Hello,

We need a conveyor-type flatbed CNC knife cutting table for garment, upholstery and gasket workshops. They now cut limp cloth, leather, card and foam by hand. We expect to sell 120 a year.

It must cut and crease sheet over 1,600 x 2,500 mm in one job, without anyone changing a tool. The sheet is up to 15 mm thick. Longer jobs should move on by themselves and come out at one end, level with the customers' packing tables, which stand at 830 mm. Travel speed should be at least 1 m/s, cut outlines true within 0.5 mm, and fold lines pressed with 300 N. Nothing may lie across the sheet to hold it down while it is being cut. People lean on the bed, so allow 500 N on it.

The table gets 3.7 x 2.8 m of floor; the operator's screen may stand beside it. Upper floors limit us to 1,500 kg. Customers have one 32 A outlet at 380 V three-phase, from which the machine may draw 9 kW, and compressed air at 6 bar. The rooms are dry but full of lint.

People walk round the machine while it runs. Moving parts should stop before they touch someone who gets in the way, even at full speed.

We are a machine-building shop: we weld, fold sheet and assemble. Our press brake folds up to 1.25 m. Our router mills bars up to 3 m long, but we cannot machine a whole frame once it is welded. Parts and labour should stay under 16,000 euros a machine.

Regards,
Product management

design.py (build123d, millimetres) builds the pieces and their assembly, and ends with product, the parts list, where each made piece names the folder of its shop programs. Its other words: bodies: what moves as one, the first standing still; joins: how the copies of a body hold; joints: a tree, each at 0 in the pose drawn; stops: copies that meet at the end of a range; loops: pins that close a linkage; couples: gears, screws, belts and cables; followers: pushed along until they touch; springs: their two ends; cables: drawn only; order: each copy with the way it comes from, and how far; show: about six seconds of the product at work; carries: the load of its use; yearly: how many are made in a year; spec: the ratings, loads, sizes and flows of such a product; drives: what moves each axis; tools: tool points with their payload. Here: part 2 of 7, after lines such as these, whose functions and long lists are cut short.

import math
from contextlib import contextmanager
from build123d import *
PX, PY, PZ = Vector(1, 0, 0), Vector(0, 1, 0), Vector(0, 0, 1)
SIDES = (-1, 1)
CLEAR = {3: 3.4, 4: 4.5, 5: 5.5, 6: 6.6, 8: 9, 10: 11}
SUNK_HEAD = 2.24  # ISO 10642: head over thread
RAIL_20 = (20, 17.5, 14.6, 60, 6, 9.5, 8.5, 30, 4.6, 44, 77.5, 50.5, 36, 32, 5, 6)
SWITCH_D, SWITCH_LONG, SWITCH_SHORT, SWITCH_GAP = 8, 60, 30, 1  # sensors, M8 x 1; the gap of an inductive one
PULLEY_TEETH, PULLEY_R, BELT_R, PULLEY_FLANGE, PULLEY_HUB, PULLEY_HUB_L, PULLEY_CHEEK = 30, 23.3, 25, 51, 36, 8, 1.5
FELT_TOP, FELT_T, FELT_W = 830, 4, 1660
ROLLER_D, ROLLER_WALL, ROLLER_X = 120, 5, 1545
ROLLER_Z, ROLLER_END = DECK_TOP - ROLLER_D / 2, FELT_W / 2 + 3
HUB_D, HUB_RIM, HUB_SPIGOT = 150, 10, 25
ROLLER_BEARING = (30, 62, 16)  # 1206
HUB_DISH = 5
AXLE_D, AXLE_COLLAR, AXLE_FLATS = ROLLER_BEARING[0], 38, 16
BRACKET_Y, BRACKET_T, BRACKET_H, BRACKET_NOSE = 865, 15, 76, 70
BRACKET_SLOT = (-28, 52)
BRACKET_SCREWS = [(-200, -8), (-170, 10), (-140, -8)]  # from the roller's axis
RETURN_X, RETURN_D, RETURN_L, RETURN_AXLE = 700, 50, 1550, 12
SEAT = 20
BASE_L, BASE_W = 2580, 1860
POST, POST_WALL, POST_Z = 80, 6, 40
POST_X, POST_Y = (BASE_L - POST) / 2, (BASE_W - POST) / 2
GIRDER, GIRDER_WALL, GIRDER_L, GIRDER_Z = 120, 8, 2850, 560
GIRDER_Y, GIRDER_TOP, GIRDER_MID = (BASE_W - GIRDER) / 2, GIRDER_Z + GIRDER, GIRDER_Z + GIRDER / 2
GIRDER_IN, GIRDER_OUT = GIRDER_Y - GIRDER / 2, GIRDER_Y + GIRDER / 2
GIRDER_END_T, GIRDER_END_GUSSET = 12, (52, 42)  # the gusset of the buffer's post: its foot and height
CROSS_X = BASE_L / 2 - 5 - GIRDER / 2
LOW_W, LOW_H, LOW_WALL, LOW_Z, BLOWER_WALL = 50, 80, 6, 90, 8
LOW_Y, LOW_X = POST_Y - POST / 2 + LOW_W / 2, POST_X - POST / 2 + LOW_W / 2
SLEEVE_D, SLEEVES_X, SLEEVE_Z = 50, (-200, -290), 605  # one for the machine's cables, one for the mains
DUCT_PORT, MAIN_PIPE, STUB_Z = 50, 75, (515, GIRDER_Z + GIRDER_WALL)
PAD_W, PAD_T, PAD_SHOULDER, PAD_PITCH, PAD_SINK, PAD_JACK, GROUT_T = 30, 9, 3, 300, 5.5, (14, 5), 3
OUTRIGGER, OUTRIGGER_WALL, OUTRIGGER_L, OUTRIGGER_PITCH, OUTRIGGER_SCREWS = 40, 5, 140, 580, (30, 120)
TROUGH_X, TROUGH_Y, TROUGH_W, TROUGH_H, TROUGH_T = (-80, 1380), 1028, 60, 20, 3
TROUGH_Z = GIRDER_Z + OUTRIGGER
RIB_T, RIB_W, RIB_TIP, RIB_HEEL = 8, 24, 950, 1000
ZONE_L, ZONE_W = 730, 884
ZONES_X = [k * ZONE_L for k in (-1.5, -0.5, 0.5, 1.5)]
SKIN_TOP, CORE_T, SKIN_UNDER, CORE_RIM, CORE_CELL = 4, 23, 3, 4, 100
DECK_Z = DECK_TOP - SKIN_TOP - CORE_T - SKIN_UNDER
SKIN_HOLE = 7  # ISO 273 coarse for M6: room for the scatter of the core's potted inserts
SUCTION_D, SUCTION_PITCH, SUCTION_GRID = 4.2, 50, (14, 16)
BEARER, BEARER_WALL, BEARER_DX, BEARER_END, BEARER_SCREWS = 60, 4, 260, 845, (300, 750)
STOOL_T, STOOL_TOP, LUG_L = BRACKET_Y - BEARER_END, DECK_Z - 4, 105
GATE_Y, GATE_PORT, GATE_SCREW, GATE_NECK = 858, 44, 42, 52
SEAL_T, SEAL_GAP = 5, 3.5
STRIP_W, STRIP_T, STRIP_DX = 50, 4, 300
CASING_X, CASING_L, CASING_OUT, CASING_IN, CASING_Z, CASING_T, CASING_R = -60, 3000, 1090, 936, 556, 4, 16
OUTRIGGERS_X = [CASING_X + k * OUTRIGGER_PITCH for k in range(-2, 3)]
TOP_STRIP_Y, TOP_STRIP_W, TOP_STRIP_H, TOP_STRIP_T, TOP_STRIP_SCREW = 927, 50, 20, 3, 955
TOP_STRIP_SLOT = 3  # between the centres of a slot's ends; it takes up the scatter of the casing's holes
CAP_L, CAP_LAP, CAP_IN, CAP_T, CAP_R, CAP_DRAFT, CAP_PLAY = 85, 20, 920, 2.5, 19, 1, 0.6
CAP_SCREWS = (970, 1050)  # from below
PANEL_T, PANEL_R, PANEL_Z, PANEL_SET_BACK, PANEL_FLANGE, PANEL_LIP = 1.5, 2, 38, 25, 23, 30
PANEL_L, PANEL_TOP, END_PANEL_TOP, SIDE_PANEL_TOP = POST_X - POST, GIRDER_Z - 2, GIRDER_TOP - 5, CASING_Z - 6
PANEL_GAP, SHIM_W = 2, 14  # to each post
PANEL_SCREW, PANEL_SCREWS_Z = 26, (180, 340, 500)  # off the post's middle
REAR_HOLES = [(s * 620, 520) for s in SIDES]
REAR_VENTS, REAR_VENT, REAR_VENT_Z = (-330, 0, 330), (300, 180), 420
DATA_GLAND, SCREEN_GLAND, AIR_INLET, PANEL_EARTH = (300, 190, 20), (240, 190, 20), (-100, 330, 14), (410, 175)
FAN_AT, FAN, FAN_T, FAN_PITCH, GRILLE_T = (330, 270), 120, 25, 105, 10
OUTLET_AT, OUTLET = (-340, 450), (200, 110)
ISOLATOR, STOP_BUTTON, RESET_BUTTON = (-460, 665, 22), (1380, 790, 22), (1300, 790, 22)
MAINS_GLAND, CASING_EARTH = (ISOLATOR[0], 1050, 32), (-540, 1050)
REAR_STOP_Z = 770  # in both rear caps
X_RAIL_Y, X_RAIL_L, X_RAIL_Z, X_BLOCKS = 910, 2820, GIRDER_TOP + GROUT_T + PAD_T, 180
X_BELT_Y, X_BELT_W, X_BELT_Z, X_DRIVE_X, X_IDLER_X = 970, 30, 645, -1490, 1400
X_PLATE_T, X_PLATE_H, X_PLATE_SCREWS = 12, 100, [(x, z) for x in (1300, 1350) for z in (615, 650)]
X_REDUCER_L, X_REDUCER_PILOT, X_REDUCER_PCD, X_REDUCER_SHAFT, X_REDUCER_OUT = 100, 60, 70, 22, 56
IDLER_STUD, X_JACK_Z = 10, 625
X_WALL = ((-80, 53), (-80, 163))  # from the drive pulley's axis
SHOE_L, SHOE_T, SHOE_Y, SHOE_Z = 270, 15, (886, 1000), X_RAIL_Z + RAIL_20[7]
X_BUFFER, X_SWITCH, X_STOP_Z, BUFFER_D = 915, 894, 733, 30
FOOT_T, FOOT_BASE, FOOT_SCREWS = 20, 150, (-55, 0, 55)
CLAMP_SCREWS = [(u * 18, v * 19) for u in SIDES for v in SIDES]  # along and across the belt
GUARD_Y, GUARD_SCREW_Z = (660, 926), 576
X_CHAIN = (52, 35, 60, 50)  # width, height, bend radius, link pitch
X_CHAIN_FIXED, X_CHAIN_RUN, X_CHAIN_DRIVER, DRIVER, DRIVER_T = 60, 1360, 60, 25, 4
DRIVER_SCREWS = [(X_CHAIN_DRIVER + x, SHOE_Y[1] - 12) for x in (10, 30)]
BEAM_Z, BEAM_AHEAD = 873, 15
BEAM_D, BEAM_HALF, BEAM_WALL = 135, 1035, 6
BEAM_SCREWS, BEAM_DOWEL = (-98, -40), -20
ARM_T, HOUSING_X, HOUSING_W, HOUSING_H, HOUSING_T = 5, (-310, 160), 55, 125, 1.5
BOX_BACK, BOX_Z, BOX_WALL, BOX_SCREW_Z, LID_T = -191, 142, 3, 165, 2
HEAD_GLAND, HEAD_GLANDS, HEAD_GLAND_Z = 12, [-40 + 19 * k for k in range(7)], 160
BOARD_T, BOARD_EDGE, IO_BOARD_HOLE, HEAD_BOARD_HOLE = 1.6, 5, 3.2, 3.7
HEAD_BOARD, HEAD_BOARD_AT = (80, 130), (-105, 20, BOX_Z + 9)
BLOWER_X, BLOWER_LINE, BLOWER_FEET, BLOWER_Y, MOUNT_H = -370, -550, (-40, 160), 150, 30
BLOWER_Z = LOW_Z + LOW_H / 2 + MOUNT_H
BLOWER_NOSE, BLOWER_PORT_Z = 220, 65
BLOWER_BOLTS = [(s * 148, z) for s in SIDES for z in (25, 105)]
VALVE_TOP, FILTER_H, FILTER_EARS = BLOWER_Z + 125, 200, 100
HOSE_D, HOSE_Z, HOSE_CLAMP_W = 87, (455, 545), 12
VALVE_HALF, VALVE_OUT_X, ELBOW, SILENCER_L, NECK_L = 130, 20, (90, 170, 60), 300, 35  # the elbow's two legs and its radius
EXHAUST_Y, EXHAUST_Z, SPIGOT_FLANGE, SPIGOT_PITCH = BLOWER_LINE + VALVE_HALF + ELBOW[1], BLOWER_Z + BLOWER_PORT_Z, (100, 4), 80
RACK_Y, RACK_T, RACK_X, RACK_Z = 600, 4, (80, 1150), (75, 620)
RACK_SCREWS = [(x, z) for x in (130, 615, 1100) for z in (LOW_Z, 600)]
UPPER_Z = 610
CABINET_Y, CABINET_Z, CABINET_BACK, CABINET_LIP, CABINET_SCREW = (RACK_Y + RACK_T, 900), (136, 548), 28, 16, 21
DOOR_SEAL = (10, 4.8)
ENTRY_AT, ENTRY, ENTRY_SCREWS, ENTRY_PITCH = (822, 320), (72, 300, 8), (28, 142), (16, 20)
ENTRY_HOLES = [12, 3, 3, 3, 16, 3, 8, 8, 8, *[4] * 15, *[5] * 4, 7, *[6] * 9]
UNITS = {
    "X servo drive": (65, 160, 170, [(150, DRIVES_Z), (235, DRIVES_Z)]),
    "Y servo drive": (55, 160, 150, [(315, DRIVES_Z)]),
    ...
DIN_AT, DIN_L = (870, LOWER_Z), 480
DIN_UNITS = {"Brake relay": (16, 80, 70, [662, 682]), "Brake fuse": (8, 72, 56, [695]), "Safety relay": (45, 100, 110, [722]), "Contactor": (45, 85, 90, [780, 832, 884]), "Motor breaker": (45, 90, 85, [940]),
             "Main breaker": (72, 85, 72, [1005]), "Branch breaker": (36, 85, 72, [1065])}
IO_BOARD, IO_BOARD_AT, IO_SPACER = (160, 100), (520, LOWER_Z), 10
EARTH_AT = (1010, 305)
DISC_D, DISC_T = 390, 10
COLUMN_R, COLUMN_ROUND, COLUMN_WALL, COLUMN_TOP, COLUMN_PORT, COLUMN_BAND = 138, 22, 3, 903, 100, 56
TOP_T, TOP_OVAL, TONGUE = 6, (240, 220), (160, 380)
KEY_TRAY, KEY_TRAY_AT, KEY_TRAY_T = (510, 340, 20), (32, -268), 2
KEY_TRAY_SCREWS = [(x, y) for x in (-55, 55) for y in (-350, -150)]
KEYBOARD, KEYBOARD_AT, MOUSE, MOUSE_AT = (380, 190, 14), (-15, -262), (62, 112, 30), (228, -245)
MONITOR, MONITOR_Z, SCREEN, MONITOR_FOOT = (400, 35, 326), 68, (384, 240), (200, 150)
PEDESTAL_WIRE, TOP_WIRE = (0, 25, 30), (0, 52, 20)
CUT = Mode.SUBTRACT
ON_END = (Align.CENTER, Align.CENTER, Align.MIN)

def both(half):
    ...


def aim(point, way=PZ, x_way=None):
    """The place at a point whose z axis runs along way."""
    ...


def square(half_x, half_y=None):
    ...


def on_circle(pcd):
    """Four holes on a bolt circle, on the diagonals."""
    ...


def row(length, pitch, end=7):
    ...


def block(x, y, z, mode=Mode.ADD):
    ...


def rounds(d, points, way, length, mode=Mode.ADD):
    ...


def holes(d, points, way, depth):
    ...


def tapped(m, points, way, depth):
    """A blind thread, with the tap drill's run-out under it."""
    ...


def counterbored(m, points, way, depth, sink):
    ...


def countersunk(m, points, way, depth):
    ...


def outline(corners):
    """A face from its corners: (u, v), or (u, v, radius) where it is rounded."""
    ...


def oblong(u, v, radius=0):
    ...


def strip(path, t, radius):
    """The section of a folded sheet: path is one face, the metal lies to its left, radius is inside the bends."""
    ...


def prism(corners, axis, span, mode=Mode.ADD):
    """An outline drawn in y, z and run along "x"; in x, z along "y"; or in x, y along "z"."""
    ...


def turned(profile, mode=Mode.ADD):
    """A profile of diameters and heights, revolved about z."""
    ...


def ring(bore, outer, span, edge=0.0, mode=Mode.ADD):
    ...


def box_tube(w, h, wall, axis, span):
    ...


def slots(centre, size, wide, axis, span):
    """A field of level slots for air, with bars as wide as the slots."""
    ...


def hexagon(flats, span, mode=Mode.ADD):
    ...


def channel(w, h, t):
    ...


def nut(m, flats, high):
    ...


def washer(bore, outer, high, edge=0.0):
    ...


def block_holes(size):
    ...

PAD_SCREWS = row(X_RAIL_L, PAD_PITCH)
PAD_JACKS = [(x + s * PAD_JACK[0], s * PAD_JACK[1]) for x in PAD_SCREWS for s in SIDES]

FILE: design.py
def make_girder():
    """Also the vacuum manifold of its side."""
    half = GIRDER / 2
    with BuildPart() as girder:
        box_tube(GIRDER, GIRDER, GIRDER_WALL, "x", both(GIRDER_L / 2))
        holes(GATE_PORT, [(x, GATE_Y - GIRDER_Y, half) for x in ZONES_X], -PZ, GIRDER_WALL)
        holes(6, [(x + s * GATE_SCREW, GATE_Y - GIRDER_Y, half) for x in ZONES_X for s in SIDES], -PZ, GIRDER_WALL)
        holes(8, [(s * x, half, z - GIRDER_MID) for x, z in X_PLATE_SCREWS for s in SIDES], -PY, GIRDER_WALL)
        holes(5, [(x, X_RAIL_Y - GIRDER_Y, half) for x in PAD_SCREWS], -PZ, GIRDER_WALL)
        holes(SLEEVE_D, [(x, half, SLEEVE_Z - GIRDER_MID) for x in SLEEVES_X], -PY, GIRDER)
        holes(DUCT_PORT, [(s * (DUCT_PORT / 2 + 2), -half, 0) for s in SIDES], PY, GIRDER_WALL)
    return girder.part


def make_cable_sleeve():
    return washer(SLEEVE_D - 4, SLEEVE_D, GIRDER)


def girder_end(front):
    """Closes the girder and carries the buffer and limit switch; in y, z from the girder's middle."""
    half, top = GIRDER / 2, X_STOP_Z + BUFFER_D / 2 + 1 - GIRDER_MID
    jack, post, (foot, high) = X_JACK_Z - GIRDER_MID, X_SWITCH - 12 - GIRDER_Y, GIRDER_END_GUSSET
    ear = [(half, jack - 12, 2), (half + 16, jack - 12, 3), (half + 16, jack + 12, 3), (half, jack + 12, 2)]
    with BuildPart() as plate:
        prism([(-half, -half, 12), (half, -half, 12), *(ear if front else []), (half, top, 3), (post, top, 5), (post, half + high, 8), (post - foot, half, 8), (-half, half, 12)], "x", both(GIRDER_END_T / 2))
        holes(6, [(-GIRDER_END_T / 2, X_BUFFER - GIRDER_Y, X_STOP_Z - GIRDER_MID)], PX, GIRDER_END_T)
        holes(SWITCH_D, [(-GIRDER_END_T / 2, X_SWITCH - GIRDER_Y, X_STOP_Z - GIRDER_MID)], PX, GIRDER_END_T)
        if front:
            holes(CLEAR[6], [(-GIRDER_END_T / 2, half + X_PLATE_T / 2, jack)], PX, GIRDER_END_T)
        else:
            holes(5, [(-GIRDER_END_T / 2, y, GUARD_SCREW_Z - GIRDER_MID) for y in both(30)], PX, GIRDER_END_T)
    return plate.part


def make_girder_front_end():
    return girder_end(True)


def make_girder_rear_end():
    return girder_end(False)


def plain_tube(w, h, wall, length):
    with BuildPart() as tube:
        box_tube(w, h, wall, "x", both(length / 2))
    return tube.part


def make_cross_tube():
    return plain_tube(GIRDER, GIRDER, GIRDER_WALL, 2 * GIRDER_IN)


def make_cross_duct():
    with BuildPart() as tube:
        box_tube(GIRDER, GIRDER, GIRDER_WALL, "x", both(GIRDER_IN))
        holes(MAIN_PIPE, [(BLOWER_LINE, 0, -GIRDER / 2)], PZ, GIRDER_WALL)
    return tube.part


def make_side_rail():
    return plain_tube(LOW_W, LOW_H, LOW_WALL, PANEL_L)


def make_cross_rail():
    return plain_tube(LOW_W, LOW_H, LOW_WALL, 2 * POST_Y - POST)


def make_blower_bearer():
    """Runs from side rail to side rail, so that the floor behind the blower is free."""
    with BuildPart() as tube:
        box_tube(LOW_W, LOW_H, BLOWER_WALL, "x", both(LOW_Y - LOW_W / 2))
        holes(8, [(BLOWER_LINE + y, 0, LOW_H / 2) for y in both(BLOWER_Y)], -PZ, BLOWER_WALL)
    return tube.part


def rack_bearer(length, middle, level, z):
    with BuildPart() as tube:
        box_tube(LOW_W, LOW_H, LOW_WALL, "x", both(length / 2))
        holes(6, [(x - middle, LOW_W / 2, h - z) for x, h in RACK_SCREWS if h == level], -PY, LOW_WALL)
    return tube.part


def make_lower_rack_bearer():
    return rack_bearer(LOW_X - LOW_W, LOW_X / 2, RACK_SCREWS[0][1], LOW_Z)


def make_upper_rack_bearer():
    return rack_bearer(CROSS_X - GIRDER, CROSS_X / 2, RACK_SCREWS[1][1], UPPER_Z)


def make_deck_bearer():
    with BuildPart() as tube:
        box_tube(BEARER, BEARER, BEARER_WALL, "x", both(BEARER_END))
        holes(CLEAR[6], [(s * y, 0, BEARER / 2) for y in BEARER_SCREWS for s in SIDES], -PZ, BEARER_WALL)
        holes(14, [(s * y, 0, -BEARER / 2) for y in BEARER_SCREWS for s in SIDES], PZ, BEARER_WALL)  # for the screws' heads
    return tube.part


def make_stool():
    with BuildPart() as bar:
        block(both(BEARER / 2), both(STOOL_T / 2), (0, STOOL_TOP - GIRDER_TOP))
    return bar.part


def make_roller_lug():
    """The end stool, which also takes the roller bracket; x from the roller's axis."""
    end = GIRDER_L / 2 - ROLLER_X
    with BuildPart() as lug:
        prism(oblong((end - LUG_L, end), (GIRDER_TOP - ROLLER_Z, STOOL_TOP - ROLLER_Z)), "y", both(STOOL_T / 2))
        holes(10, [(x, -STOOL_T / 2, z) for x, z in BRACKET_SCREWS], PY, STOOL_T)
    return lug.part


def make_rail_pad():
    """The seat of a size 20 profile rail, with its shoulder. Wide holes and jack screws let it be set true on the welded frame."""
    edge = -RAIL_20[0] / 2
    with BuildPart() as pad:
        prism([(-PAD_W / 2, -PAD_T), (PAD_W / 2, -PAD_T), (PAD_W / 2, 0), (edge, 0), (edge, PAD_SHOULDER), (-PAD_W / 2, PAD_SHOULDER)], "x", both(X_RAIL_L / 2))
        holes(5, [(x, 0, 0) for x in row(X_RAIL_L, RAIL_20[3])] + [(x, y, 0) for x, y in PAD_JACKS], -PZ, PAD_T)
        counterbored(6, [(x, 0, 0) for x in PAD_SCREWS], -PZ, PAD_T, PAD_SINK)
    return pad.part


def make_pad_grout():
    """Fills the gap between the pad and the flat of the girder."""
    with BuildPart() as grout:
        block(both(X_RAIL_L / 2), (-PAD_W / 2, GIRDER_OUT - 1.5 * GIRDER_WALL - X_RAIL_Y), (0, GROUT_T))
        holes(5.1, [(x, 0, 0) for x in PAD_SCREWS] + [(x, y, 0) for x, y in PAD_JACKS], PZ, GROUT_T)
    return grout.part


def make_outrigger():
    with BuildPart() as tube:
        box_tube(OUTRIGGER, OUTRIGGER, OUTRIGGER_WALL, "y", (0, OUTRIGGER_L))
        holes(5, [(0, y, -OUTRIGGER / 2) for y in OUTRIGGER_SCREWS], PZ, OUTRIGGER_WALL)
    return tube.part


def make_casing_rib():
    """Welded to an outrigger; reaches round the chain and carries the casing's free edge."""
    out, low, top = CASING_OUT - CASING_T - 1, GIRDER_Z + 2, FELT_TOP - TOP_STRIP_T - CASING_T - 0.3
    with BuildPart() as rib:
        prism([(RIB_HEEL, low, 3), (out, low, CASING_R), (out, top, CASING_R), (RIB_TIP, top, 3), (RIB_TIP, top - 14, 3), (out - RIB_W, top - 26, 12), (out - RIB_W, TROUGH_Z - 1, 4), (RIB_HEEL, TROUGH_Z - 1, 3)], "x", (0, RIB_T))
    return rib.part


def make_chain_trough():
    with BuildPart() as trough:
        prism(channel(TROUGH_W, TROUGH_H, TROUGH_T), "x", TROUGH_X)
        holes(CLEAR[4], [(X_CHAIN_FIXED + 20, s * X_CHAIN[0] / 4, 0) for s in SIDES], PZ, TROUGH_T)
    return trough.part


def make_return_seat():
    with BuildPart() as seat:
        block(both(SEAT / 2), both(SEAT / 2), (-SEAT, 0))
        holes(5, [(0, 0, 0)], -PZ, SEAT)
    return seat.part


# ================================================================ conveyor
def make_roller_tube():
    with BuildPart() as tube:
        ring(ROLLER_D - 2 * ROLLER_WALL, ROLLER_D, both(ROLLER_END))
    return tube.part


BEARING_FACE = HUB_RIM - HUB_DISH  # the bearing's outer face, from the tube's end
BEARING_BACK = BEARING_FACE - ROLLER_BEARING[2]


def make_roller_hub():
    spigot, seat = ROLLER_D - 2 * ROLLER_WALL - 0.2, ROLLER_BEARING[1] - 0.02  # the seat of a 1206
    with BuildPart() as hub:
        turned([(54, -HUB_SPIGOT), (spigot - 2, -HUB_SPIGOT), (spigot, 1 - HUB_SPIGOT), (spigot, 0), (HUB_D - 2, 0), (HUB_D, 1), (HUB_D, HUB_RIM - 1), (HUB_D - 2, HUB_RIM), (HUB_D - 14, HUB_RIM),
                (HUB_D - 14 - 2 * HUB_DISH, BEARING_FACE), (seat + 1, BEARING_FACE), (seat, BEARING_FACE - 0.5), (seat, BEARING_BACK), (54, BEARING_BACK)])
    return hub.part


def make_roller_axle():
    """Stands still: its flats slide in the brackets, and a jack screw draws each end against the felt, whose pull keeps the screw tight."""
    end = BRACKET_Y + BRACKET_T
    with BuildPart() as axle:
        ring(0, AXLE_D, both(end))
        for s in SIDES:
            for side in SIDES:
                block(both(AXLE_D), (side * (AXLE_FLATS / 2 - 0.05), side * AXLE_D), (s * BRACKET_Y, s * end), CUT)
        holes(8, [(AXLE_D / 2, 0, z) for z in both(end - BRACKET_T / 2)], -PX, AXLE_D)
    return axle.part


def make_axle_collar():
    return washer(AXLE_D + 0.2, AXLE_COLLAR, BRACKET_Y - ROLLER_END - BEARING_FACE - 0.1, 0.5)


def make_roller_bracket():
    half, tail, step = BRACKET_H / 2, BRACKET_SCREWS[0][0] - 20, ZONES_X[-1] + ZONE_L / 2 + 4 - ROLLER_X
    with BuildPart() as bracket:
        prism([(tail, -half, 5), (BRACKET_NOSE, -half, 28), (BRACKET_NOSE, half, 28), (step + 12, half, 8), (step, STOOL_TOP - ROLLER_Z, 8), (tail, STOOL_TOP - ROLLER_Z, 5)], "y", both(BRACKET_T / 2))
        prism(oblong(BRACKET_SLOT, both(AXLE_FLATS / 2 + 0.1), AXLE_FLATS / 2 + 0.1), "y", both(BRACKET_T / 2), CUT)
        holes(CLEAR[10], [(x, -BRACKET_T / 2, z) for x, z in BRACKET_SCREWS], PY, BRACKET_T)
        holes(CLEAR[8], [(BRACKET_NOSE, 0, 0)], -PX, BRACKET_NOSE - BRACKET_SLOT[1] + 4)
    return bracket.part


def make_return_roller():
    with BuildPart() as roller:
        ring(RETURN_AXLE + 0.1, RETURN_D, both(RETURN_L / 2), 1)
        ring(0, RETURN_D - 3, both(RETURN_L / 2 - 15), mode=CUT)
    return roller.part


def make_return_axle():
    with BuildPart() as axle:
        ring(0, RETURN_AXLE, both(GIRDER_IN - 1))
        for s in SIDES:
            ring(0, 18, sorted((s * (RETURN_L / 2 + 0.1), s * (RETURN_L / 2 + 2))))
            for up in SIDES:
                block((up * 4, up * 10), both(10), (s * (GIRDER_IN - SEAT - 2), s * GIRDER_IN), CUT)
        holes(CLEAR[5], [(-5, 0, s * (GIRDER_IN - SEAT / 2)) for s in SIDES], PX, 10)
    return axle.part


# ================================================================ vacuum deck, each panel from the middle of its inner edge
DECK_INSERTS = [(s * BEARER_DX, y) for s in SIDES for y in BEARER_SCREWS]
ZONE = (both(ZONE_L / 2 - 0.25), (0.25, ZONE_W))
STRIP_Y = ZONE_W - STRIP_W / 2


def make_deck_under_skin():
    with BuildPart() as skin:
        block(*ZONE, (0, SKIN_UNDER))
        holes(SKIN_HOLE, [(x, y, 0) for x, y in DECK_INSERTS], PZ, SKIN_UNDER)
        holes(GATE_PORT, [(0, GATE_Y, 0)], PZ, SKIN_UNDER)
    return skin.part


def make_deck_core():
    """Vented honeycomb with sealed edges and four potted inserts; its cells are drawn large"""
    inside = (both(ZONE_L / 2 - CORE_RIM), (CORE_RIM, ZONE_W - CORE_RIM))
    rise = CORE_CELL * math.sqrt(3) / 2
    rows = [GATE_Y - 10 - k * rise for k in range(11)]
    with BuildPart() as core:
        with BuildSketch():
            add(outline(oblong(*inside)))
            with Locations(*[((k + n % 2 / 2) * CORE_CELL, y) for n, y in enumerate(rows) for k in range(-4, 5)]):
                RegularPolygon(CORE_CELL / 2 - 0.5, 6, major_radius=False, rotation=30, mode=CUT)
        extrude(amount=CORE_T)
        with Locations(*[(0, y, 0) for y in rows[:-1]]):
            Box(ZONE_L, 30, 14, align=ON_END, mode=CUT)
        block(both(20), inside[1], (0, 14), CUT)
        extrude(Face(outline(oblong(*ZONE)).outer_wire(), [outline(oblong(*inside)).outer_wire()]), amount=CORE_T, dir=PZ)
        rounds(30, [(x, y, 0) for x, y in DECK_INSERTS], PZ, CORE_T)
        for x, y in DECK_INSERTS:
            block((x - CORE_CELL / 2, x + CORE_CELL / 2), (y - 0.5, y + 0.5), (0, CORE_T))
        holes(6, [(x, y, 0) for x, y in DECK_INSERTS], PZ, 15)
    return core.part


def make_deck_top_skin():
    with BuildPart() as skin:
        with BuildSketch():
            add(outline(oblong(*ZONE)))
            with Locations((0, SUCTION_PITCH * SUCTION_GRID[1] / 2)):
                with GridLocations(SUCTION_PITCH, SUCTION_PITCH, *SUCTION_GRID):
                    Circle(SUCTION_D / 2, mode=CUT)
        extrude(amount=SKIN_TOP)
        holes(4, [(s * STRIP_DX, STRIP_Y, 0) for s in SIDES], PZ, SKIN_TOP)
    return skin.part


STRIP_SCREWS = [x + s * STRIP_DX for x in ZONES_X for s in SIDES]


def make_felt_strip():
    with BuildPart() as bar:
        block(both(len(ZONES_X) * ZONE_L / 2), both(STRIP_W / 2), (0, STRIP_T))
        countersunk(4, [(x, 0, STRIP_T) for x in STRIP_SCREWS], -PZ, STRIP_T)
    return bar.part


def make_zone_gate():
    high = DECK_Z - GIRDER_TOP
    with BuildPart() as gate:
        prism(oblong(both(GATE_SCREW + 9), both(25), 8), "z", (0, 8))
        ring(0, 50, (8, high - 10))
        ring(0, GATE_NECK, (high - 10, high - SEAL_GAP))
        ring(0, GATE_PORT - 1, (high - SEAL_GAP, high + SKIN_UNDER))
        block(both(34), (-45, 25), (55, 95))
        rounds(40, [(0, -45, 75)], -PY, 100)  # air cylinder
        rounds(8, [(0, -20, 13)], -PY, 12)  # push-in port
        ring(0, GATE_PORT - 5, (0, high + SKIN_UNDER), mode=CUT)
        holes(CLEAR[6], [(s * GATE_SCREW, 0, 0) for s in SIDES], PZ, 8)
    return gate.part


def make_gate_seal():
    """Drawn free: the deck squeezes it by 30%."""
    return washer(GATE_PORT - 1, GATE_NECK, SEAL_T)


# ================================================================ blower
def make_blower():
    axis, nose = 255, BLOWER_NOSE
    with BuildPart() as blower:
        with Locations(aim((-nose, 0, axis), PX)):
            add(Solid.revolve(Plane.XZ * outline([(0, 20), (130, 20), (150, 0, 20), (230, 0, 45), (230, 140, 45), (0, 140)]), 360, Axis.Z))  # side channel
        rounds(200, [(140 - nose, 0, axis)], PX, 215)
        with Locations(*[Pos(25, 0, axis) * Rot(15 * k, 0, 0) for k in range(12)]):
            Box(200, 228, 4)  # cooling ribs
        rounds(228, [(125, 0, axis)], PX, 75)
        block((-30, 90), both(60), (axis + 90, axis + 160))  # terminal box
        rounds(115, [(120 - nose, y, BLOWER_PORT_Z) for y in both(70)], PX, 2 * nose - 125)
        block((BLOWER_FEET[0] - 30, BLOWER_FEET[1] + 30), both(BLOWER_Y + 25), (0, 8))
        block((nose - 12, nose), both(160), (8, 125))
        holes(68, [(nose, y, BLOWER_PORT_Z) for y in both(70)], -PX, 300)
        holes(CLEAR[8], [(x, y, 0) for x in BLOWER_FEET for y in both(BLOWER_Y)], PZ, 8)
        holes(8, [(nose, y, z) for y, z in BLOWER_BOLTS], -PX, 12)
    return blower.part


def make_blower_mount():
    with BuildPart() as mount:
        turned([(0, -10), (8, -10), (8, 0), (40, 0), (40, MOUNT_H), (8, MOUNT_H), (8, MOUNT_H - 10), (0, MOUNT_H - 10)])
    return mount.part


def make_reversing_valve():
    face, top = BLOWER_X + BLOWER_NOSE, VALVE_TOP - BLOWER_Z
    with BuildPart() as valve:
        block((face, face + 10), both(160), (8, top))
        prism(oblong((face + 10, 85), both(VALVE_HALF), 10), "z", (8, top))
        rounds(50, [(-80, -VALVE_HALF, BLOWER_PORT_Z)], -PY, 110)  # air cylinder
        holes(68, [(face, y, BLOWER_PORT_Z) for y in both(70)], PX, 60)
        block((face + 40, 60), both(88), (20, top - 20), CUT)
        holes(68, [(0, 0, top)], -PZ, 30)
        holes(60, [(VALVE_OUT_X, VALVE_HALF, BLOWER_PORT_Z)], -PY, 45)
        holes(CLEAR[8], [(face, y, z) for y, z in BLOWER_BOLTS], PX, 10)
        holes(8, [(0, y, top) for y in both(FILTER_EARS)], -PZ, 16)
        holes(33, [(-100, 60, top)], -PZ, 20)
    return valve.part


def make_relief_valve():
    with BuildPart() as valve:
        turned([(24, -16), (33, -16), (33, 0), (48, 0), (48, 80), (30, 90), (0, 90), (0, 60), (24, 60)])
    return valve.part


def make_exhaust_elbow():
    """Leaves the valve along z, and turns to x."""
    across, along, radius = ELBOW
    with BuildPart() as elbow:
        for d, mode in ((70, Mode.ADD), (52, CUT)):
            ring(0, d, (0, along - radius), mode=mode)
            revolve(Pos(0, 0, along - radius) * Face(Wire.make_circle(d / 2)), Axis((radius, 0, along - radius), PY), 90, mode=mode)
            rounds(d, [(radius, 0, along)], PX, across - radius, mode)
        ring(52, 60, (-20, 0))
        holes(60, [(across, 0, along)], -PX, 25)
    return elbow.part


def make_silencer():
    long = SILENCER_L
    with BuildPart() as part:
        turned([(52, -20), (60, -20), (60, 0), (110, 0, 8), (110, long, 8), (MAIN_PIPE, long), (MAIN_PIPE, long + NECK_L), (68, long + NECK_L), (52, long)])
    return part.part


EXHAUST_X = (PANEL_T + SPIGOT_FLANGE[1] + 3 - BASE_L / 2, VALVE_OUT_X - ELBOW[0] - SILENCER_L - 3)


def make_exhaust_hose():
    """Takes the blower's hot air out of the base."""
    return washer(MAIN_PIPE - 0.5, HOSE_D, EXHAUST_X[1] - EXHAUST_X[0])


def make_exhaust_spigot():
    side, thick = SPIGOT_FLANGE
    with BuildPart() as spigot:
        prism(oblong(both(side / 2), both(side / 2), 8), "z", (0, thick))
        ring(0, MAIN_PIPE, (thick, thick + NECK_L))
        ring(0, 68, (0, thick + NECK_L), mode=CUT)
        holes(5, [(x, y, 0) for x, y in square(SPIGOT_PITCH / 2)], PZ, thick)
    return spigot.part


def make_air_filter():
    with BuildPart() as part:
        prism(oblong(both(45), both(FILTER_EARS + 14), 14), "z", (0, 8))
        turned([(0, 8), (150, 8, 10), (150, FILTER_H - 40, 15), (MAIN_PIPE, FILTER_H - NECK_L), (MAIN_PIPE, FILTER_H), (0, FILTER_H)])
        ring(0, 68, (0, FILTER_H), mode=CUT)
        holes(CLEAR[8], [(0, y, 0) for y in both(FILTER_EARS)], PZ, 8)
    return part.part


def make_duct_stub():
    return washer(MAIN_PIPE - 6, MAIN_PIPE, STUB_Z[1] - STUB_Z[0])


def make_main_hose():
    """Lets the blower move on its mounts."""
    return washer(MAIN_PIPE - 0.5, HOSE_D, HOSE_Z[1] - HOSE_Z[0])


def make_hose_clamp():
    band = HOSE_D - 0.6
    with BuildPart() as clamp:
        ring(0, band + 1.6, (0, HOSE_CLAMP_W))
        rounds(10, [(band / 2 + 5, -10, HOSE_CLAMP_W / 2)], PY, 24)  # worm
        ring(0, band, (0, HOSE_CLAMP_W), mode=CUT)
    return clamp.part


# ================================================================ X drives
def make_x_drive_plate():
    """For an 80 mm planetary reducer; x and z from its axis."""
    screws = [(-x - X_DRIVE_X, -X_PLATE_T / 2, z - X_BELT_Z) for x, z in X_PLATE_SCREWS]
    with BuildPart() as plate:
        prism(oblong((-X_PLATE_H / 2, screws[0][0] + 16), both(X_PLATE_H / 2), 10), "y", both(X_PLATE_T / 2))
        holes(X_REDUCER_PILOT, [(0, -X_PLATE_T / 2, 0)], PY, X_PLATE_T)
        holes(CLEAR[6], [(x, -X_PLATE_T / 2, z) for x, z in on_circle(X_REDUCER_PCD)], PY, X_PLATE_T)
        holes(CLEAR[8], screws, PY, X_PLATE_T)
    return plate.part


def make_x_pulley_guard():
    """Walls the pulley's nip off behind the girder's end."""
    with BuildPart() as guard:
        prism(oblong(*X_WALL, 10), "y", both(PANEL_T / 2))
        holes(PULLEY_HUB + 4, [(0, -PANEL_T / 2, 0)], PY, PANEL_T)
        holes(CLEAR[6], [(x, -PANEL_T / 2, z) for x, z in on_circle(X_REDUCER_PCD)], PY, PANEL_T)
    return guard.part


IDLER_PLATE_END = 18


def make_x_idler_plate():
    screws = [(x - X_IDLER_X, z - X_BELT_Z) for x, z in X_PLATE_SCREWS]
    with BuildPart() as plate:
        prism(oblong((screws[0][0] - 20, IDLER_PLATE_END), (screws[0][1] - 15, screws[1][1] + 15), 6), "y", both(X_PLATE_T / 2))
        for x, z in screws:
            prism(oblong((x - 10, x + 10), (z - CLEAR[8] / 2, z + CLEAR[8] / 2), CLEAR[8] / 2), "y", both(X_PLATE_T / 2), CUT)
        holes(IDLER_STUD, [(0, -X_PLATE_T / 2, 0)], PY, X_PLATE_T)
        tapped(6, [(IDLER_PLATE_END, 0, X_JACK_Z - X_BELT_Z)], -PX, 18)
    return plate.part


def make_x_motor_guard():
    half = (GUARD_Y[1] - GUARD_Y[0]) / 2
    with BuildPart() as guard:
        prism(strip([(0, -12), (0, 22), (-107, 22), (-107, 110)], PANEL_T, PANEL_R), "y", both(half))
        holes(CLEAR[5], [(0, s * (GIRDER_Y + y - GUARD_Y[0] - half), 0) for y in both(30) for s in SIDES], -PX, PANEL_T)
    return guard.part


# ================================================================ casings and panels
CASING_HALF = CASING_L / 2 + CAP_LAP
TOP_STRIP_SCREWS = row(CASING_L, OUTRIGGER_PITCH)


def side_casing(controls):
    """Extruded, as the shop's brake is too short to fold it"""
    out, high, t, r = CASING_OUT - CASING_IN, FELT_TOP - CASING_Z, CASING_T, CASING_R
    step, low = TOP_STRIP_Y + TOP_STRIP_W + 0.3 - CASING_IN, high - TOP_STRIP_T
    with BuildPart() as casing:
        prism([(0, 0), (out, 0, r), (out, high, r), (step, high), (step, low), (0, low), (0, low - t), (step + t, low - t, 2), (step + t, high - t, 1), (out - t, high - t, r - t), (out - t, t, r - t), (0, t)], "x", both(CASING_HALF))
        holes(CLEAR[5], [(x - CASING_X, GIRDER_OUT + y - CASING_IN, 0) for x in OUTRIGGERS_X for y in OUTRIGGER_SCREWS], PZ, t)
        holes(4, [(x, TOP_STRIP_SCREW - CASING_IN, low) for x in TOP_STRIP_SCREWS], -PZ, t)
        holes(4, [(s * (CASING_HALF - CAP_LAP / 2), y - CASING_IN, 0) for y in CAP_SCREWS for s in SIDES], PZ, t)
        if controls:
            for x, z, d in (ISOLATOR, STOP_BUTTON, RESET_BUTTON):
                holes(d + 0.5, [(x - CASING_X, out, z - CASING_Z)], -PY, t)
            for x, y, d in (MAINS_GLAND, (*CASING_EARTH, 6)):
                holes(d + 0.5, [(x - CASING_X, y - CASING_IN, 0)], PZ, t)
    return casing.part


def make_side_casing():
    return side_casing(False)


def make_control_casing():
    return side_casing(True)


def make_top_strip():
    t = TOP_STRIP_T
    with BuildPart() as bar:
        prism([(0, 0), (0, -TOP_STRIP_H), (t, -TOP_STRIP_H), (t, -t), (TOP_STRIP_W, -t), (TOP_STRIP_W, 0)], "x", both(CASING_L / 2 - 1))
        for wide, deep, slope in ((CLEAR[4], t, 0), (SUNK_HEAD * 4, (SUNK_HEAD - 1) * 4 / 2, 45)):  # the slots, then their countersinks
            with BuildSketch():
                with Locations(*[(x, TOP_STRIP_SCREW - TOP_STRIP_Y) for x in TOP_STRIP_SCREWS]):
                    SlotCenterToCenter(TOP_STRIP_SLOT, wide)
            extrude(amount=deep, dir=-PZ, taper=slope, mode=CUT)
    return bar.part


CAP_OUT = CASING_OUT + CAP_PLAY + CAP_T
CAP_W, CAP_H = CAP_OUT - CAP_IN, FELT_TOP - CASING_Z + 2 * (CAP_PLAY + CAP_T)


def cap_form(inset):
    """The cap's outside, or what lies inset within it; its rim is on z = 0."""
    with BuildPart(mode=Mode.PRIVATE) as form:
        with BuildSketch():
            Rectangle(CAP_W - 2 * inset, CAP_H - 2 * inset)
        extrude(amount=CAP_L - inset, taper=CAP_DRAFT)
        fillet(form.edges().filter_by(lambda e: e.center().Z > 1), CAP_R - inset)
    return form.part


CAP_HOLES = [s * (y - (CAP_IN + CAP_OUT) / 2) for y in CAP_SCREWS for s in SIDES]

def cap_shell():
    with BuildPart(mode=Mode.PRIVATE) as shell:
        add(cap_form(0))
        add(cap_form(CAP_T), mode=CUT)
    return shell.part


def make_beam_cap():
    with BuildPart() as cap:
        add(cap_shell())
        holes(CLEAR[4], [(x, -CAP_H / 2, CAP_LAP / 2) for x in CAP_HOLES], PY, 2 * CAP_T)
    return cap.part


CAP_STOP = REAR_STOP_Z - (CASING_Z + FELT_TOP) / 2


def make_rear_cap():
    with BuildPart() as cap:
        add(make_beam_cap())
        holes(STOP_BUTTON[2] + 0.5, [(0, CAP_STOP, CAP_L)], -PZ, CAP_T)
    return cap.part


PANEL_BEND = PANEL_T + PANEL_R
PANEL_SCREW_OUT = PANEL_SCREW - 2 + PANEL_SET_BACK - POST / 2


def side_panel():
    """Its face is y = 0 and looks to +y."""
    half = PANEL_L / 2 - PANEL_GAP
    with BuildPart(mode=Mode.PRIVATE) as panel:
        prism(strip([(-half, PANEL_FLANGE), (-half, -PANEL_T), (half, -PANEL_T), (half, PANEL_FLANGE)], PANEL_T, PANEL_R), "z", (PANEL_Z + PANEL_BEND, SIDE_PANEL_TOP))
        prism(strip([(-PANEL_LIP, PANEL_Z), (0, PANEL_Z), (0, PANEL_Z + PANEL_LIP)], PANEL_T, PANEL_R), "x", both(half - PANEL_BEND - 2))
        holes(CLEAR[5], [(-half, PANEL_SCREW_OUT, z) for z in PANEL_SCREWS_Z], PX, PANEL_L)
    return panel.part


def make_side_panel():
    return side_panel()


def make_control_panel():
    """The cabinet's cover."""
    with BuildPart() as panel:
        add(side_panel())
        holes(CLEAR[4], [(FAN_AT[0] + x, 0, FAN_AT[1] + z) for x, z in square(FAN_PITCH / 2)], -PY, PANEL_T)
        holes(CLEAR[6], [(PANEL_EARTH[0], 0, PANEL_EARTH[1])], -PY, PANEL_T)
        for z in row(FAN - 10, 10):
            reach = math.sqrt((FAN / 2 - 4) ** 2 - z * z)
            prism(oblong((FAN_AT[0] - reach, FAN_AT[0] + reach), (FAN_AT[1] + z - 3, FAN_AT[1] + z + 3), 3), "y", (-PANEL_T, 0), CUT)
        slots(OUTLET_AT, OUTLET, 4, "y", (-PANEL_T, 0))
    return panel.part


def make_service_panel():
    with BuildPart() as panel:
        add(side_panel())
        for x, z, d in (DATA_GLAND, SCREEN_GLAND, AIR_INLET):
            holes(d + 0.5, [(x, 0, z)], -PY, PANEL_T)
    return panel.part


def make_panel_shim():
    """Packs a panel's flange to its post; the fitter picks its thickness."""
    with BuildPart() as shim:
        prism(oblong(both(SHIM_W / 2), (PANEL_SCREWS_Z[0] - 15, PANEL_SCREWS_Z[-1] + 15), 2), "x", both(PANEL_GAP / 2))
        holes(CLEAR[5], [(-PANEL_GAP / 2, 0, z) for z in PANEL_SCREWS_Z], PX, PANEL_GAP)
    return shim.part


END_PANEL_HALF = POST_Y - POST / 2 - PANEL_GAP


def end_panel():
    half = END_PANEL_HALF
    with BuildPart(mode=Mode.PRIVATE) as panel:
        prism(strip([(-PANEL_LIP, -half), (0, -half), (0, half), (-PANEL_LIP, half)], PANEL_T, PANEL_R), "z", (PANEL_Z, PANEL_TOP))
        block((-PANEL_T, 0), both(GIRDER_IN - 2), (PANEL_TOP, END_PANEL_TOP))
        holes(CLEAR[5], [(PANEL_SCREW - 2 - POST / 2, -half, z) for z in PANEL_SCREWS_Z], PY, 2 * half)
    return panel.part


def make_front_panel():
    return end_panel()


SPIGOT_SCREWS = [(y - EXHAUST_Y, EXHAUST_Z + z) for y, z in square(SPIGOT_PITCH / 2)]


def make_rear_panel():
    with BuildPart() as panel:
        add(end_panel())
        holes(32, [(0, y, z) for y, z in REAR_HOLES], -PX, PANEL_T)
        holes(68, [(0, -EXHAUST_Y, EXHAUST_Z)], -PX, PANEL_T)
        holes(CLEAR[5], [(0, y, z) for y, z in SPIGOT_SCREWS], -PX, PANEL_T)
        for y in REAR_VENTS:
            slots((y, REAR_VENT_Z), REAR_VENT, 8, "x", (-PANEL_T, 0))
    return panel.part


def grommet(hole, wall):
    with BuildPart() as part:
        turned([(hole - 5, -2), (hole + 2.5, -2), (hole + 2.5, 0), (hole, 0), (hole, wall), (hole + 5, wall), (hole + 5, wall + 2), (hole - 5, wall + 2)])
    return part.part


def make_panel_grommet():
    return grommet(32, PANEL_T)


def make_arm_grommet():
    return grommet(16, ARM_T)


def make_top_grommet():
    return grommet(TOP_WIRE[2], TOP_T)


def make_column_grommet():
    return grommet(PEDESTAL_WIRE[2], COLUMN_WALL)


def make_lid_grommet():
    return grommet(12, LID_T)


# ================================================================ electrics, each unit with z out of the plate
def unit_ears(high):
    return [(0, s * (high / 2 + 7)) for s in SIDES]


def rack_point(x, z, u=0.0, v=0.0, out=0.0):
    return Vector(x - u, RACK_Y + RACK_T + out, z + v)


def board_holes(size):
    """At the corners, and in the middle of each long edge."""
    x, y = size[0] / 2 - BOARD_EDGE, size[1] / 2 - BOARD_EDGE
    return square(x, y) + [(0, s * y) if x > y else (s * x, 0) for s in SIDES]


DIN_SCREWS = both(DIN_L / 2 - 10)
CABINET_MID, CABINET_HALF = (sum(RACK_X) / 2, sum(CABINET_Z) / 2), ((RACK_X[1] - RACK_X[0]) / 2, (CABINET_Z[1] - CABINET_Z[0]) / 2)
SHELF_SCREWS = row(2 * CABINET_HALF[0], 250)
CABINET_SCREWS = [(CABINET_MID[0] + x, CABINET_MID[1] + z) for x in SHELF_SCREWS for z in both(CABINET_HALF[1] - CABINET_SCREW)]


def make_electrical_plate():
    fixings = [(x - u, z + v) for _, high, _, spots in UNITS.values() for x, z in spots for u, v in unit_ears(high)] + [(DIN_AT[0] + u, DIN_AT[1]) for u in DIN_SCREWS]
    with BuildPart() as plate:
        prism(oblong(RACK_X, RACK_Z, 8), "y", (0, RACK_T))
        holes(CLEAR[6], [(x, 0, z) for x, z in RACK_SCREWS], PY, RACK_T)
        holes(4, [(x, 0, z) for x, z in fixings + CABINET_SCREWS], PY, RACK_T)
        holes(6, [(EARTH_AT[0], 0, EARTH_AT[1])], PY, RACK_T)
        holes(3, [(IO_BOARD_AT[0] + u, 0, IO_BOARD_AT[1] + v) for u, v in board_holes(IO_BOARD)], PY, RACK_T)
    return plate.part


def make_cabinet_shelf():
    """Floor or roof of the cabinet; its outside is z = 0."""
    back, front = CABINET_Y
    with BuildPart() as shelf:
        prism(strip([(back, CABINET_BACK), (back, 0), (front, 0), (front, CABINET_LIP)], PANEL_T, PANEL_R), "x", both(CABINET_HALF[0] - PANEL_T))
        holes(CLEAR[4], [(x, back, CABINET_SCREW) for x in SHELF_SCREWS], PY, PANEL_T)
    return shelf.part


def cabinet_end():
    """Its outside is x = 0, and its flanges stop short of the shelves'."""
    (back, front), half = CABINET_Y, CABINET_HALF[1]
    with BuildPart(mode=Mode.PRIVATE) as wall:
        block((0, PANEL_T), (back + PANEL_BEND, front - PANEL_BEND), both(half))
        prism(strip([(0, back + CABINET_BACK), (0, back), (CABINET_BACK, back)], PANEL_T, PANEL_R), "z", both(half - CABINET_BACK - 0.5))
        prism(strip([(CABINET_LIP, front), (0, front), (0, front - CABINET_LIP)], PANEL_T, PANEL_R), "z", both(half - CABINET_LIP - 0.5))
    return wall.part


def make_cabinet_end():
    return cabinet_end()


def make_entry_wall():
    y, z = ENTRY_AT[0], ENTRY_AT[1] - CABINET_MID[1]
    with BuildPart() as wall:
        add(cabinet_end())
        prism(oblong([y + u for u in both(ENTRY[0] / 2 - 11)], [z + v for v in both(ENTRY[1] / 2 - 18)], 4), "x", (0, PANEL_T), CUT)
        holes(CLEAR[4], [(0, y + u, z + v) for u, v in square(*ENTRY_SCREWS)], PX, PANEL_T)
    return wall.part


ENTRY_SPOTS = [((k % 3 - 1) * ENTRY_PITCH[0], (k // 3 - len(ENTRY_HOLES) // 6) * ENTRY_PITCH[1]) for k in range(len(ENTRY_HOLES))]


def make_entry_plate():
    """Its membranes grip and seal each cable."""
    wide, high, thick = ENTRY
    with BuildPart() as plate:
        prism(oblong(both(wide / 2), both(high / 2), 6), "x", (-thick, 0))
        for d, (u, v) in zip(ENTRY_HOLES, ENTRY_SPOTS):
            holes(d, [(0, u, v)], -PX, thick)
        holes(4, [(0, u, v) for u, v in square(*ENTRY_SCREWS)], -PX, thick)
    return plate.part


def make_door_seal():
    """Drawn free: the control panel squeezes it to 3.5."""
    (wide, thick), (x, z) = DOOR_SEAL, (half - CABINET_LIP for half in CABINET_HALF)
    with BuildPart() as seal:
        prism(oblong(both(x + wide), both(z + wide)), "y", (0, thick))
        prism(oblong(both(x), both(z)), "y", (0, thick), CUT)
    return seal.part


def unit(name, fins=0):
    wide, high, deep, _ = UNITS[name]
    with BuildPart() as part:
        prism(oblong(both(wide / 2), both(high / 2), 2), "z", (0, deep))
        block(both(min(wide / 2, 20)), both(high / 2 + 13), (0, 2))
        for v in (-0.3, 0, 0.3):
            block(both(wide / 4), (v * high - 10, v * high + 10), (deep, deep + 10))  # plugs
        if fins:
            with Locations(*[(wide / 2, 0, 10 + 8 * k) for k in range(fins)]):
                Box(wide / 2, high, 5, mode=CUT)
        holes(CLEAR[4], [(u, v, 0) for u, v in unit_ears(high)], PZ, 2)
    return part.part


def make_x_servo_drive():
    return unit("X servo drive", 8)


def make_y_servo_drive():
    return unit("Y servo drive", 6)


def make_head_servo_drive():
    return unit("Head servo drive", 4)


def make_knife_driver():
    return unit("Knife driver")


def make_motion_controller():
    return unit("Motion controller")


def make_power_supply():
    return unit("Power supply")


def make_mains_filter():
    return unit("Mains filter")


def make_valve_island():
    return unit("Valve island")


def make_dump_valve():
    return unit("Dump valve")


def make_din_rail():
    with BuildPart() as part:  # top-hat rail 35 x 7.5
        half = [(13.5, 0), (13.5, 6.5), (17.5, 6.5), (17.5, 7.5), (12.5, 7.5), (12.5, 1)]
        prism(half + [(-y, z) for y, z in half[::-1]], "x", both(DIN_L / 2))
        holes(CLEAR[4], [(u, 0, 0) for u in DIN_SCREWS], PZ, 1)
    return part.part


def din_unit(name):
    wide, high, deep, _ = DIN_UNITS[name]
    half = [(15, 3), (high / 2, 3), (high / 2, 0.7 * deep), (22, 0.7 * deep), (22, deep)]
    with BuildPart() as part:
        prism(half + [(-y, z) for y, z in half[::-1]], "x", both(wide / 2))
        block(both(wide), both(15), (0, 7.5), CUT)
        block(both(wide), both(17.5), (6.5, 7.5), CUT)
    return part.part


def make_safety_relay():
    return din_unit("Safety relay")


def make_brake_relay():
    return din_unit("Brake relay")


def make_brake_fuse():
    return din_unit("Brake fuse")


def make_contactor():
    return din_unit("Contactor")


def make_motor_breaker():
    return din_unit("Motor breaker")


def make_branch_breaker():
    return din_unit("Branch breaker")


def make_main_breaker():
    return din_unit("Main breaker")


def bare_board(size, hole):
    with BuildPart() as board:
        block(both(size[0] / 2), both(size[1] / 2), (0, BOARD_T))
        holes(hole, [(x, y, 0) for x, y in board_holes(size)], PZ, BOARD_T)
    return board.part


def make_output_board():
    return bare_board(IO_BOARD, IO_BOARD_HOLE)


def make_head_board():
    return bare_board(HEAD_BOARD, HEAD_BOARD_HOLE)


def make_earth_stud():
    with BuildPart() as stud:
        ring(0, 6, (-8, 20))
        ring(0, 14, (0, 2))  # toothed washer and ring lug
        hexagon(10, (2, 12))
    return stud.part


def make_board_spacer():
    with BuildPart() as spacer:
        hexagon(5.5, (0, IO_SPACER))
        ring(0, 3, (-5, 0))
        ring(0, 3, (IO_SPACER - 7, IO_SPACER), mode=CUT)
    return spacer.part


def panel_head(thread, profile, bore=0):
    """What stands outside the panel, with its threaded neck through it."""
    with BuildPart() as part:
        turned([(bore, -14), (thread, -14), (thread, 0), *profile, (bore, profile[-1][1])])
    return part.part


def panel_back(thread, side, deep):
    with BuildPart() as part:
        prism(oblong(both(side / 2), both(side / 2), 4), "z", (-deep, 0))
        ring(0, thread, (-14, 0), mode=CUT)
    return part.part


def make_isolator_knob():
    return panel_head(ISOLATOR[2], [(64, 0), (64, 8), (44, 10), (40, 32)])


def make_isolator():
    return panel_back(ISOLATOR[2], 56, 62)


def make_stop_button():
    return panel_head(STOP_BUTTON[2], [(30, 0), (30, 10), (20, 12), (20, 20), (40, 20), (40, 28), (28, 34)])


def make_stop_contacts():
    return panel_back(STOP_BUTTON[2], 36, 48)


def make_reset_button():
    return panel_head(RESET_BUTTON[2], [(30, 0), (30, 10), (24, 10), (24, 13)])


def make_reset_contacts():
    return panel_back(RESET_BUTTON[2], 36, 48)


def make_mains_gland():
    return panel_head(MAINS_GLAND[2], [(40, 0), (40, 6), (36, 6), (36, 26), (26, 32)], 18)


def make_mains_gland_nut():
    return nut(MAINS_GLAND[2], 40, 7)


def make_data_gland():
    return panel_head(DATA_GLAND[2], [(26, 0), (26, 5), (23, 5), (23, 20), (16, 25)], 10)


def make_data_gland_nut():
    return nut(DATA_GLAND[2], 26, 6)


def make_head_gland():
    return panel_head(HEAD_GLAND, [(17, 0), (17, 4), (15, 4), (15, 15), (10, 19)], 6.5)


def make_head_gland_nut():
    return nut(HEAD_GLAND, 15, 5)


def make_air_inlet():
    return panel_head(AIR_INLET[2], [(20, 0), (20, 6), (15, 6), (15, 18)], 8)


def make_air_regulator():
    with BuildPart() as part:
        add(panel_back(AIR_INLET[2], 40, 50))
        rounds(34, [(0, -20, -28)], -PY, 20)  # bowl
        rounds(28, [(0, 20, -28)], PY, 35)  # knob
    return part.part


def make_fan():
    with BuildPart() as fan:
        prism(oblong(both(FAN / 2), both(FAN / 2), 6), "z", (-FAN_T, 0))
        ring(42, FAN - 4, (-FAN_T, 0), mode=CUT)
        block(both(FAN / 2), both(2), (-FAN_T, 3 - FAN_T))
        with Locations(*[Pos(0, 0, -11) * Rot(0, 0, 360 * k / 7) * Pos(36, 0, 0) * Rot(35, 0, 0) for k in range(7)]):
            Box(38, 26, 1.5)
        holes(4, [(x, y, 0) for x, y in square(FAN_PITCH / 2)], -PZ, 12)
    return fan.part


def make_fan_filter():
    with BuildPart() as grille:
        prism(oblong(both(FAN / 2 + 2), both(FAN / 2 + 2), 6), "z", (0, GRILLE_T))
        slots((0, 0), (FAN - 26, FAN - 16), 6, "z", (GRILLE_T - 3, GRILLE_T))  # over the mat
        holes(CLEAR[4], [(x, y, 0) for x, y in square(FAN_PITCH / 2)], PZ, GRILLE_T)
    return grille.part


SENSOR_HUB = (90, 30, 22)


def make_sensor_hub():
    long, wide, deep = SENSOR_HUB
    with BuildPart() as hub:
        prism(oblong(both(long / 2), both(wide / 2), 4), "z", (0, 10))
        block(both(long / 2 - 14), both(wide / 2), (10, deep))
        holes(CLEAR[4], [(s * (long / 2 - 7), 0, 0) for s in SIDES], PZ, 10)
    return hub.part


# ================================================================ pedestal
def corners_at(radius, rounding):
    return [(radius * math.sin(k * 2 * math.pi / 3), -radius * math.cos(k * 2 * math.pi / 3), rounding) for k in range(3)]


COLUMN_SCREWS = [c[:2] for c in corners_at(COLUMN_PORT, 0)]


def make_pedestal_disc():
    with BuildPart() as disc:
        ring(0, DISC_D, (0, DISC_T))
        countersunk(6, [(x, y, 0) for x, y in COLUMN_SCREWS], PZ, DISC_T)
    return disc.part


def make_pedestal_column():
    """Three-cornered, with a sunk band down each side and a screw port in each corner."""
    span, face = (0, COLUMN_TOP - DISC_T), COLUMN_R / 2
    with BuildPart() as column:
        prism(corners_at(COLUMN_R, COLUMN_ROUND), "z", span)
        prism(corners_at(COLUMN_R - 2 * COLUMN_WALL - 3, COLUMN_ROUND - COLUMN_WALL), "z", span, CUT)
        with PolarLocations(0, 3):
            with Locations((0, face, 0)):
                Box(COLUMN_BAND, 3, span[1], align=ON_END, mode=CUT)
            with Locations((0, -COLUMN_PORT - 7, 0)):
                Box(5, 14, span[1], align=ON_END)
        rounds(13, [(x, y, 0) for x, y in COLUMN_SCREWS], PZ, span[1])
        holes(5, [(x, y, 0) for x, y in COLUMN_SCREWS], PZ, span[1])
        holes(6, [(x, y, 0) for x, y in COLUMN_SCREWS], PZ, 18)
        holes(6, [(x, y, span[1]) for x, y in COLUMN_SCREWS], -PZ, 18)
        holes(PEDESTAL_WIRE[2], [(0, face, PEDESTAL_WIRE[1])], -PY, 8)
    return column.part


def make_pedestal_top():
    half, back = TOP_OVAL[0] / 2, TOP_OVAL[1] / 2 - 20
    with BuildPart() as top:
        prism([(-half, back, 50), (-half, -40, 50), (-TONGUE[0] / 2, -90, 30), (-TONGUE[0] / 2, -TONGUE[1], 20), (TONGUE[0] / 2, -TONGUE[1], 20), (TONGUE[0] / 2, -90, 30), (half, -40, 50), (half, back, 50)], "z", (0, TOP_T))
        countersunk(6, [(x, y, TOP_T) for x, y in COLUMN_SCREWS], -PZ, TOP_T)
        holes(4, [(x, y, 0) for x, y in KEY_TRAY_SCREWS], PZ, TOP_T)
        holes(TOP_WIRE[2], [(*TOP_WIRE[:2], 0)], PZ, TOP_T)
    return top.part


def make_keyboard_tray():
    wide, deep, high = KEY_TRAY
    t, bend = KEY_TRAY_T, KEY_TRAY_T + PANEL_R + 0.5
    with BuildPart() as tray:
        prism(strip([(-wide / 2, high), (-wide / 2, 0), (wide / 2, 0), (wide / 2, high)], t, PANEL_R), "y", both(deep / 2 - bend))
        prism(strip([(-deep / 2, high), (-deep / 2, 0), (deep / 2, 0), (deep / 2, high)], t, PANEL_R), "x", both(wide / 2 - bend))
        holes(CLEAR[4], [(x - KEY_TRAY_AT[0], y - KEY_TRAY_AT[1], 0) for x, y in KEY_TRAY_SCREWS], PZ, t)
    return tray.part


def make_keyboard():
    wide, deep, high = KEYBOARD
    with BuildPart() as board:
        prism(oblong(both(wide / 2), both(deep / 2), 8), "z", (4, high + 4))
        rounds(14, [(x, y, 0) for x, y in square(wide / 2 - 20, deep / 2 - 20)], PZ, 4)
        with Locations((0, 0, high + 4)):
            with Locations(*[(x - 8 + 12 * (x > 60), y) for x in row(wide - 25, 21) for y in row(deep - 30, 24)]):
                Box(17, 19, 6, align=ON_END)
    return board.part


def make_mouse():
    wide, long, high = MOUSE
    with BuildPart() as mouse:
        with BuildSketch(Plane.XZ):
            Ellipse(long / 2, high)
            split(bisect_by=Plane.XZ, keep=Keep.BOTTOM)
            split(bisect_by=Plane.YZ)
        revolve(axis=Axis.Z)
        prism(oblong(both(wide / 2), both(long / 2 - 3), wide / 2 - 1), "z", (0, high), Mode.INTERSECT)
    return mouse.part


MONITOR_X, MONITOR_FACE = -18, -28
SCREEN_Z = (MONITOR_Z + MONITOR[2] - 9 - SCREEN[1], MONITOR_Z + MONITOR[2] - 9)


def make_monitor():
    """An all-in-one computer on its stand."""
    wide, deep, high = MONITOR
    with BuildPart() as monitor:
        with BuildSketch():
            with Locations((0, MONITOR_FACE)):
                Ellipse(MONITOR_FOOT[0] / 2, MONITOR_FOOT[1] / 2 - 10)
        extrude(amount=8)
        block(both(55), (MONITOR_FACE + deep - 12, MONITOR_FACE + deep + 6), (8, MONITOR_Z + 140))
        prism(oblong(both(wide / 2), (MONITOR_Z, MONITOR_Z + high), 14), "y", (MONITOR_FACE, MONITOR_FACE + deep))
        block(both(SCREEN[0] / 2), (MONITOR_FACE, MONITOR_FACE + 2), SCREEN_Z, CUT)
        holes(30, [(0, MONITOR_FACE, MONITOR_Z + 36)], PY, 1)  # power button
    return monitor.part


def make_monitor_screen():
    with BuildPart() as screen:
        block(both(SCREEN[0] / 2 - 1.2), (MONITOR_FACE + 0.5, MONITOR_FACE + 2), (SCREEN_Z[0] + 1.2, SCREEN_Z[1] - 1.2))
    return screen.part


# ================================================================ gantry
X_BLOCK_SCREWS = [(s * X_BLOCKS / 2 + x, y) for s in SIDES for x, y in block_holes(RAIL_20)]
FOOT_H = BEAM_Z - SHOE_Z - SHOE_T


def make_gantry_shoe():
    """On two size 20 blocks; from the middle between them."""
    with BuildPart() as shoe:
        prism(oblong(both(SHOE_L / 2), [y - X_RAIL_Y for y in SHOE_Y], 4), "z", (0, SHOE_T))
        counterbored(5, [(x, y, SHOE_T) for x, y in X_BLOCK_SCREWS], -PZ, SHOE_T, 8)
        counterbored(8, [(x, 0, 0) for x in FOOT_SCREWS], PZ, SHOE_T, 8.5)
        holes(CLEAR[5], [(u, X_BELT_Y - X_RAIL_Y + v, 0) for u, v in CLAMP_SCREWS], PZ, SHOE_T)
        holes(5, [(x, y - X_RAIL_Y, 0) for x, y in DRIVER_SCREWS], PZ, SHOE_T)
    return shoe.part


def make_gantry_foot():
    with BuildPart() as foot:
        prism([(-FOOT_BASE / 2, 0), (FOOT_BASE / 2, 0), (FOOT_BASE / 2, 30, 20), (BEAM_AHEAD, FOOT_H - 25, 20), (BEAM_AHEAD, FOOT_H), (BEAM_AHEAD - BEAM_D, FOOT_H), (BEAM_AHEAD - BEAM_D, FOOT_H - 25, 20), (-FOOT_BASE / 2, 30, 20)], "y", both(FOOT_T / 2))
        tapped(8, [(x, 0, 0) for x in FOOT_SCREWS], PZ, 20)
        tapped(8, [(BEAM_AHEAD + x, 0, FOOT_H) for x in BEAM_SCREWS], -PZ, 22)
        holes(5.98, [(BEAM_AHEAD + BEAM_DOWEL, 0, FOOT_H)], -PZ, 11)
    return foot.part
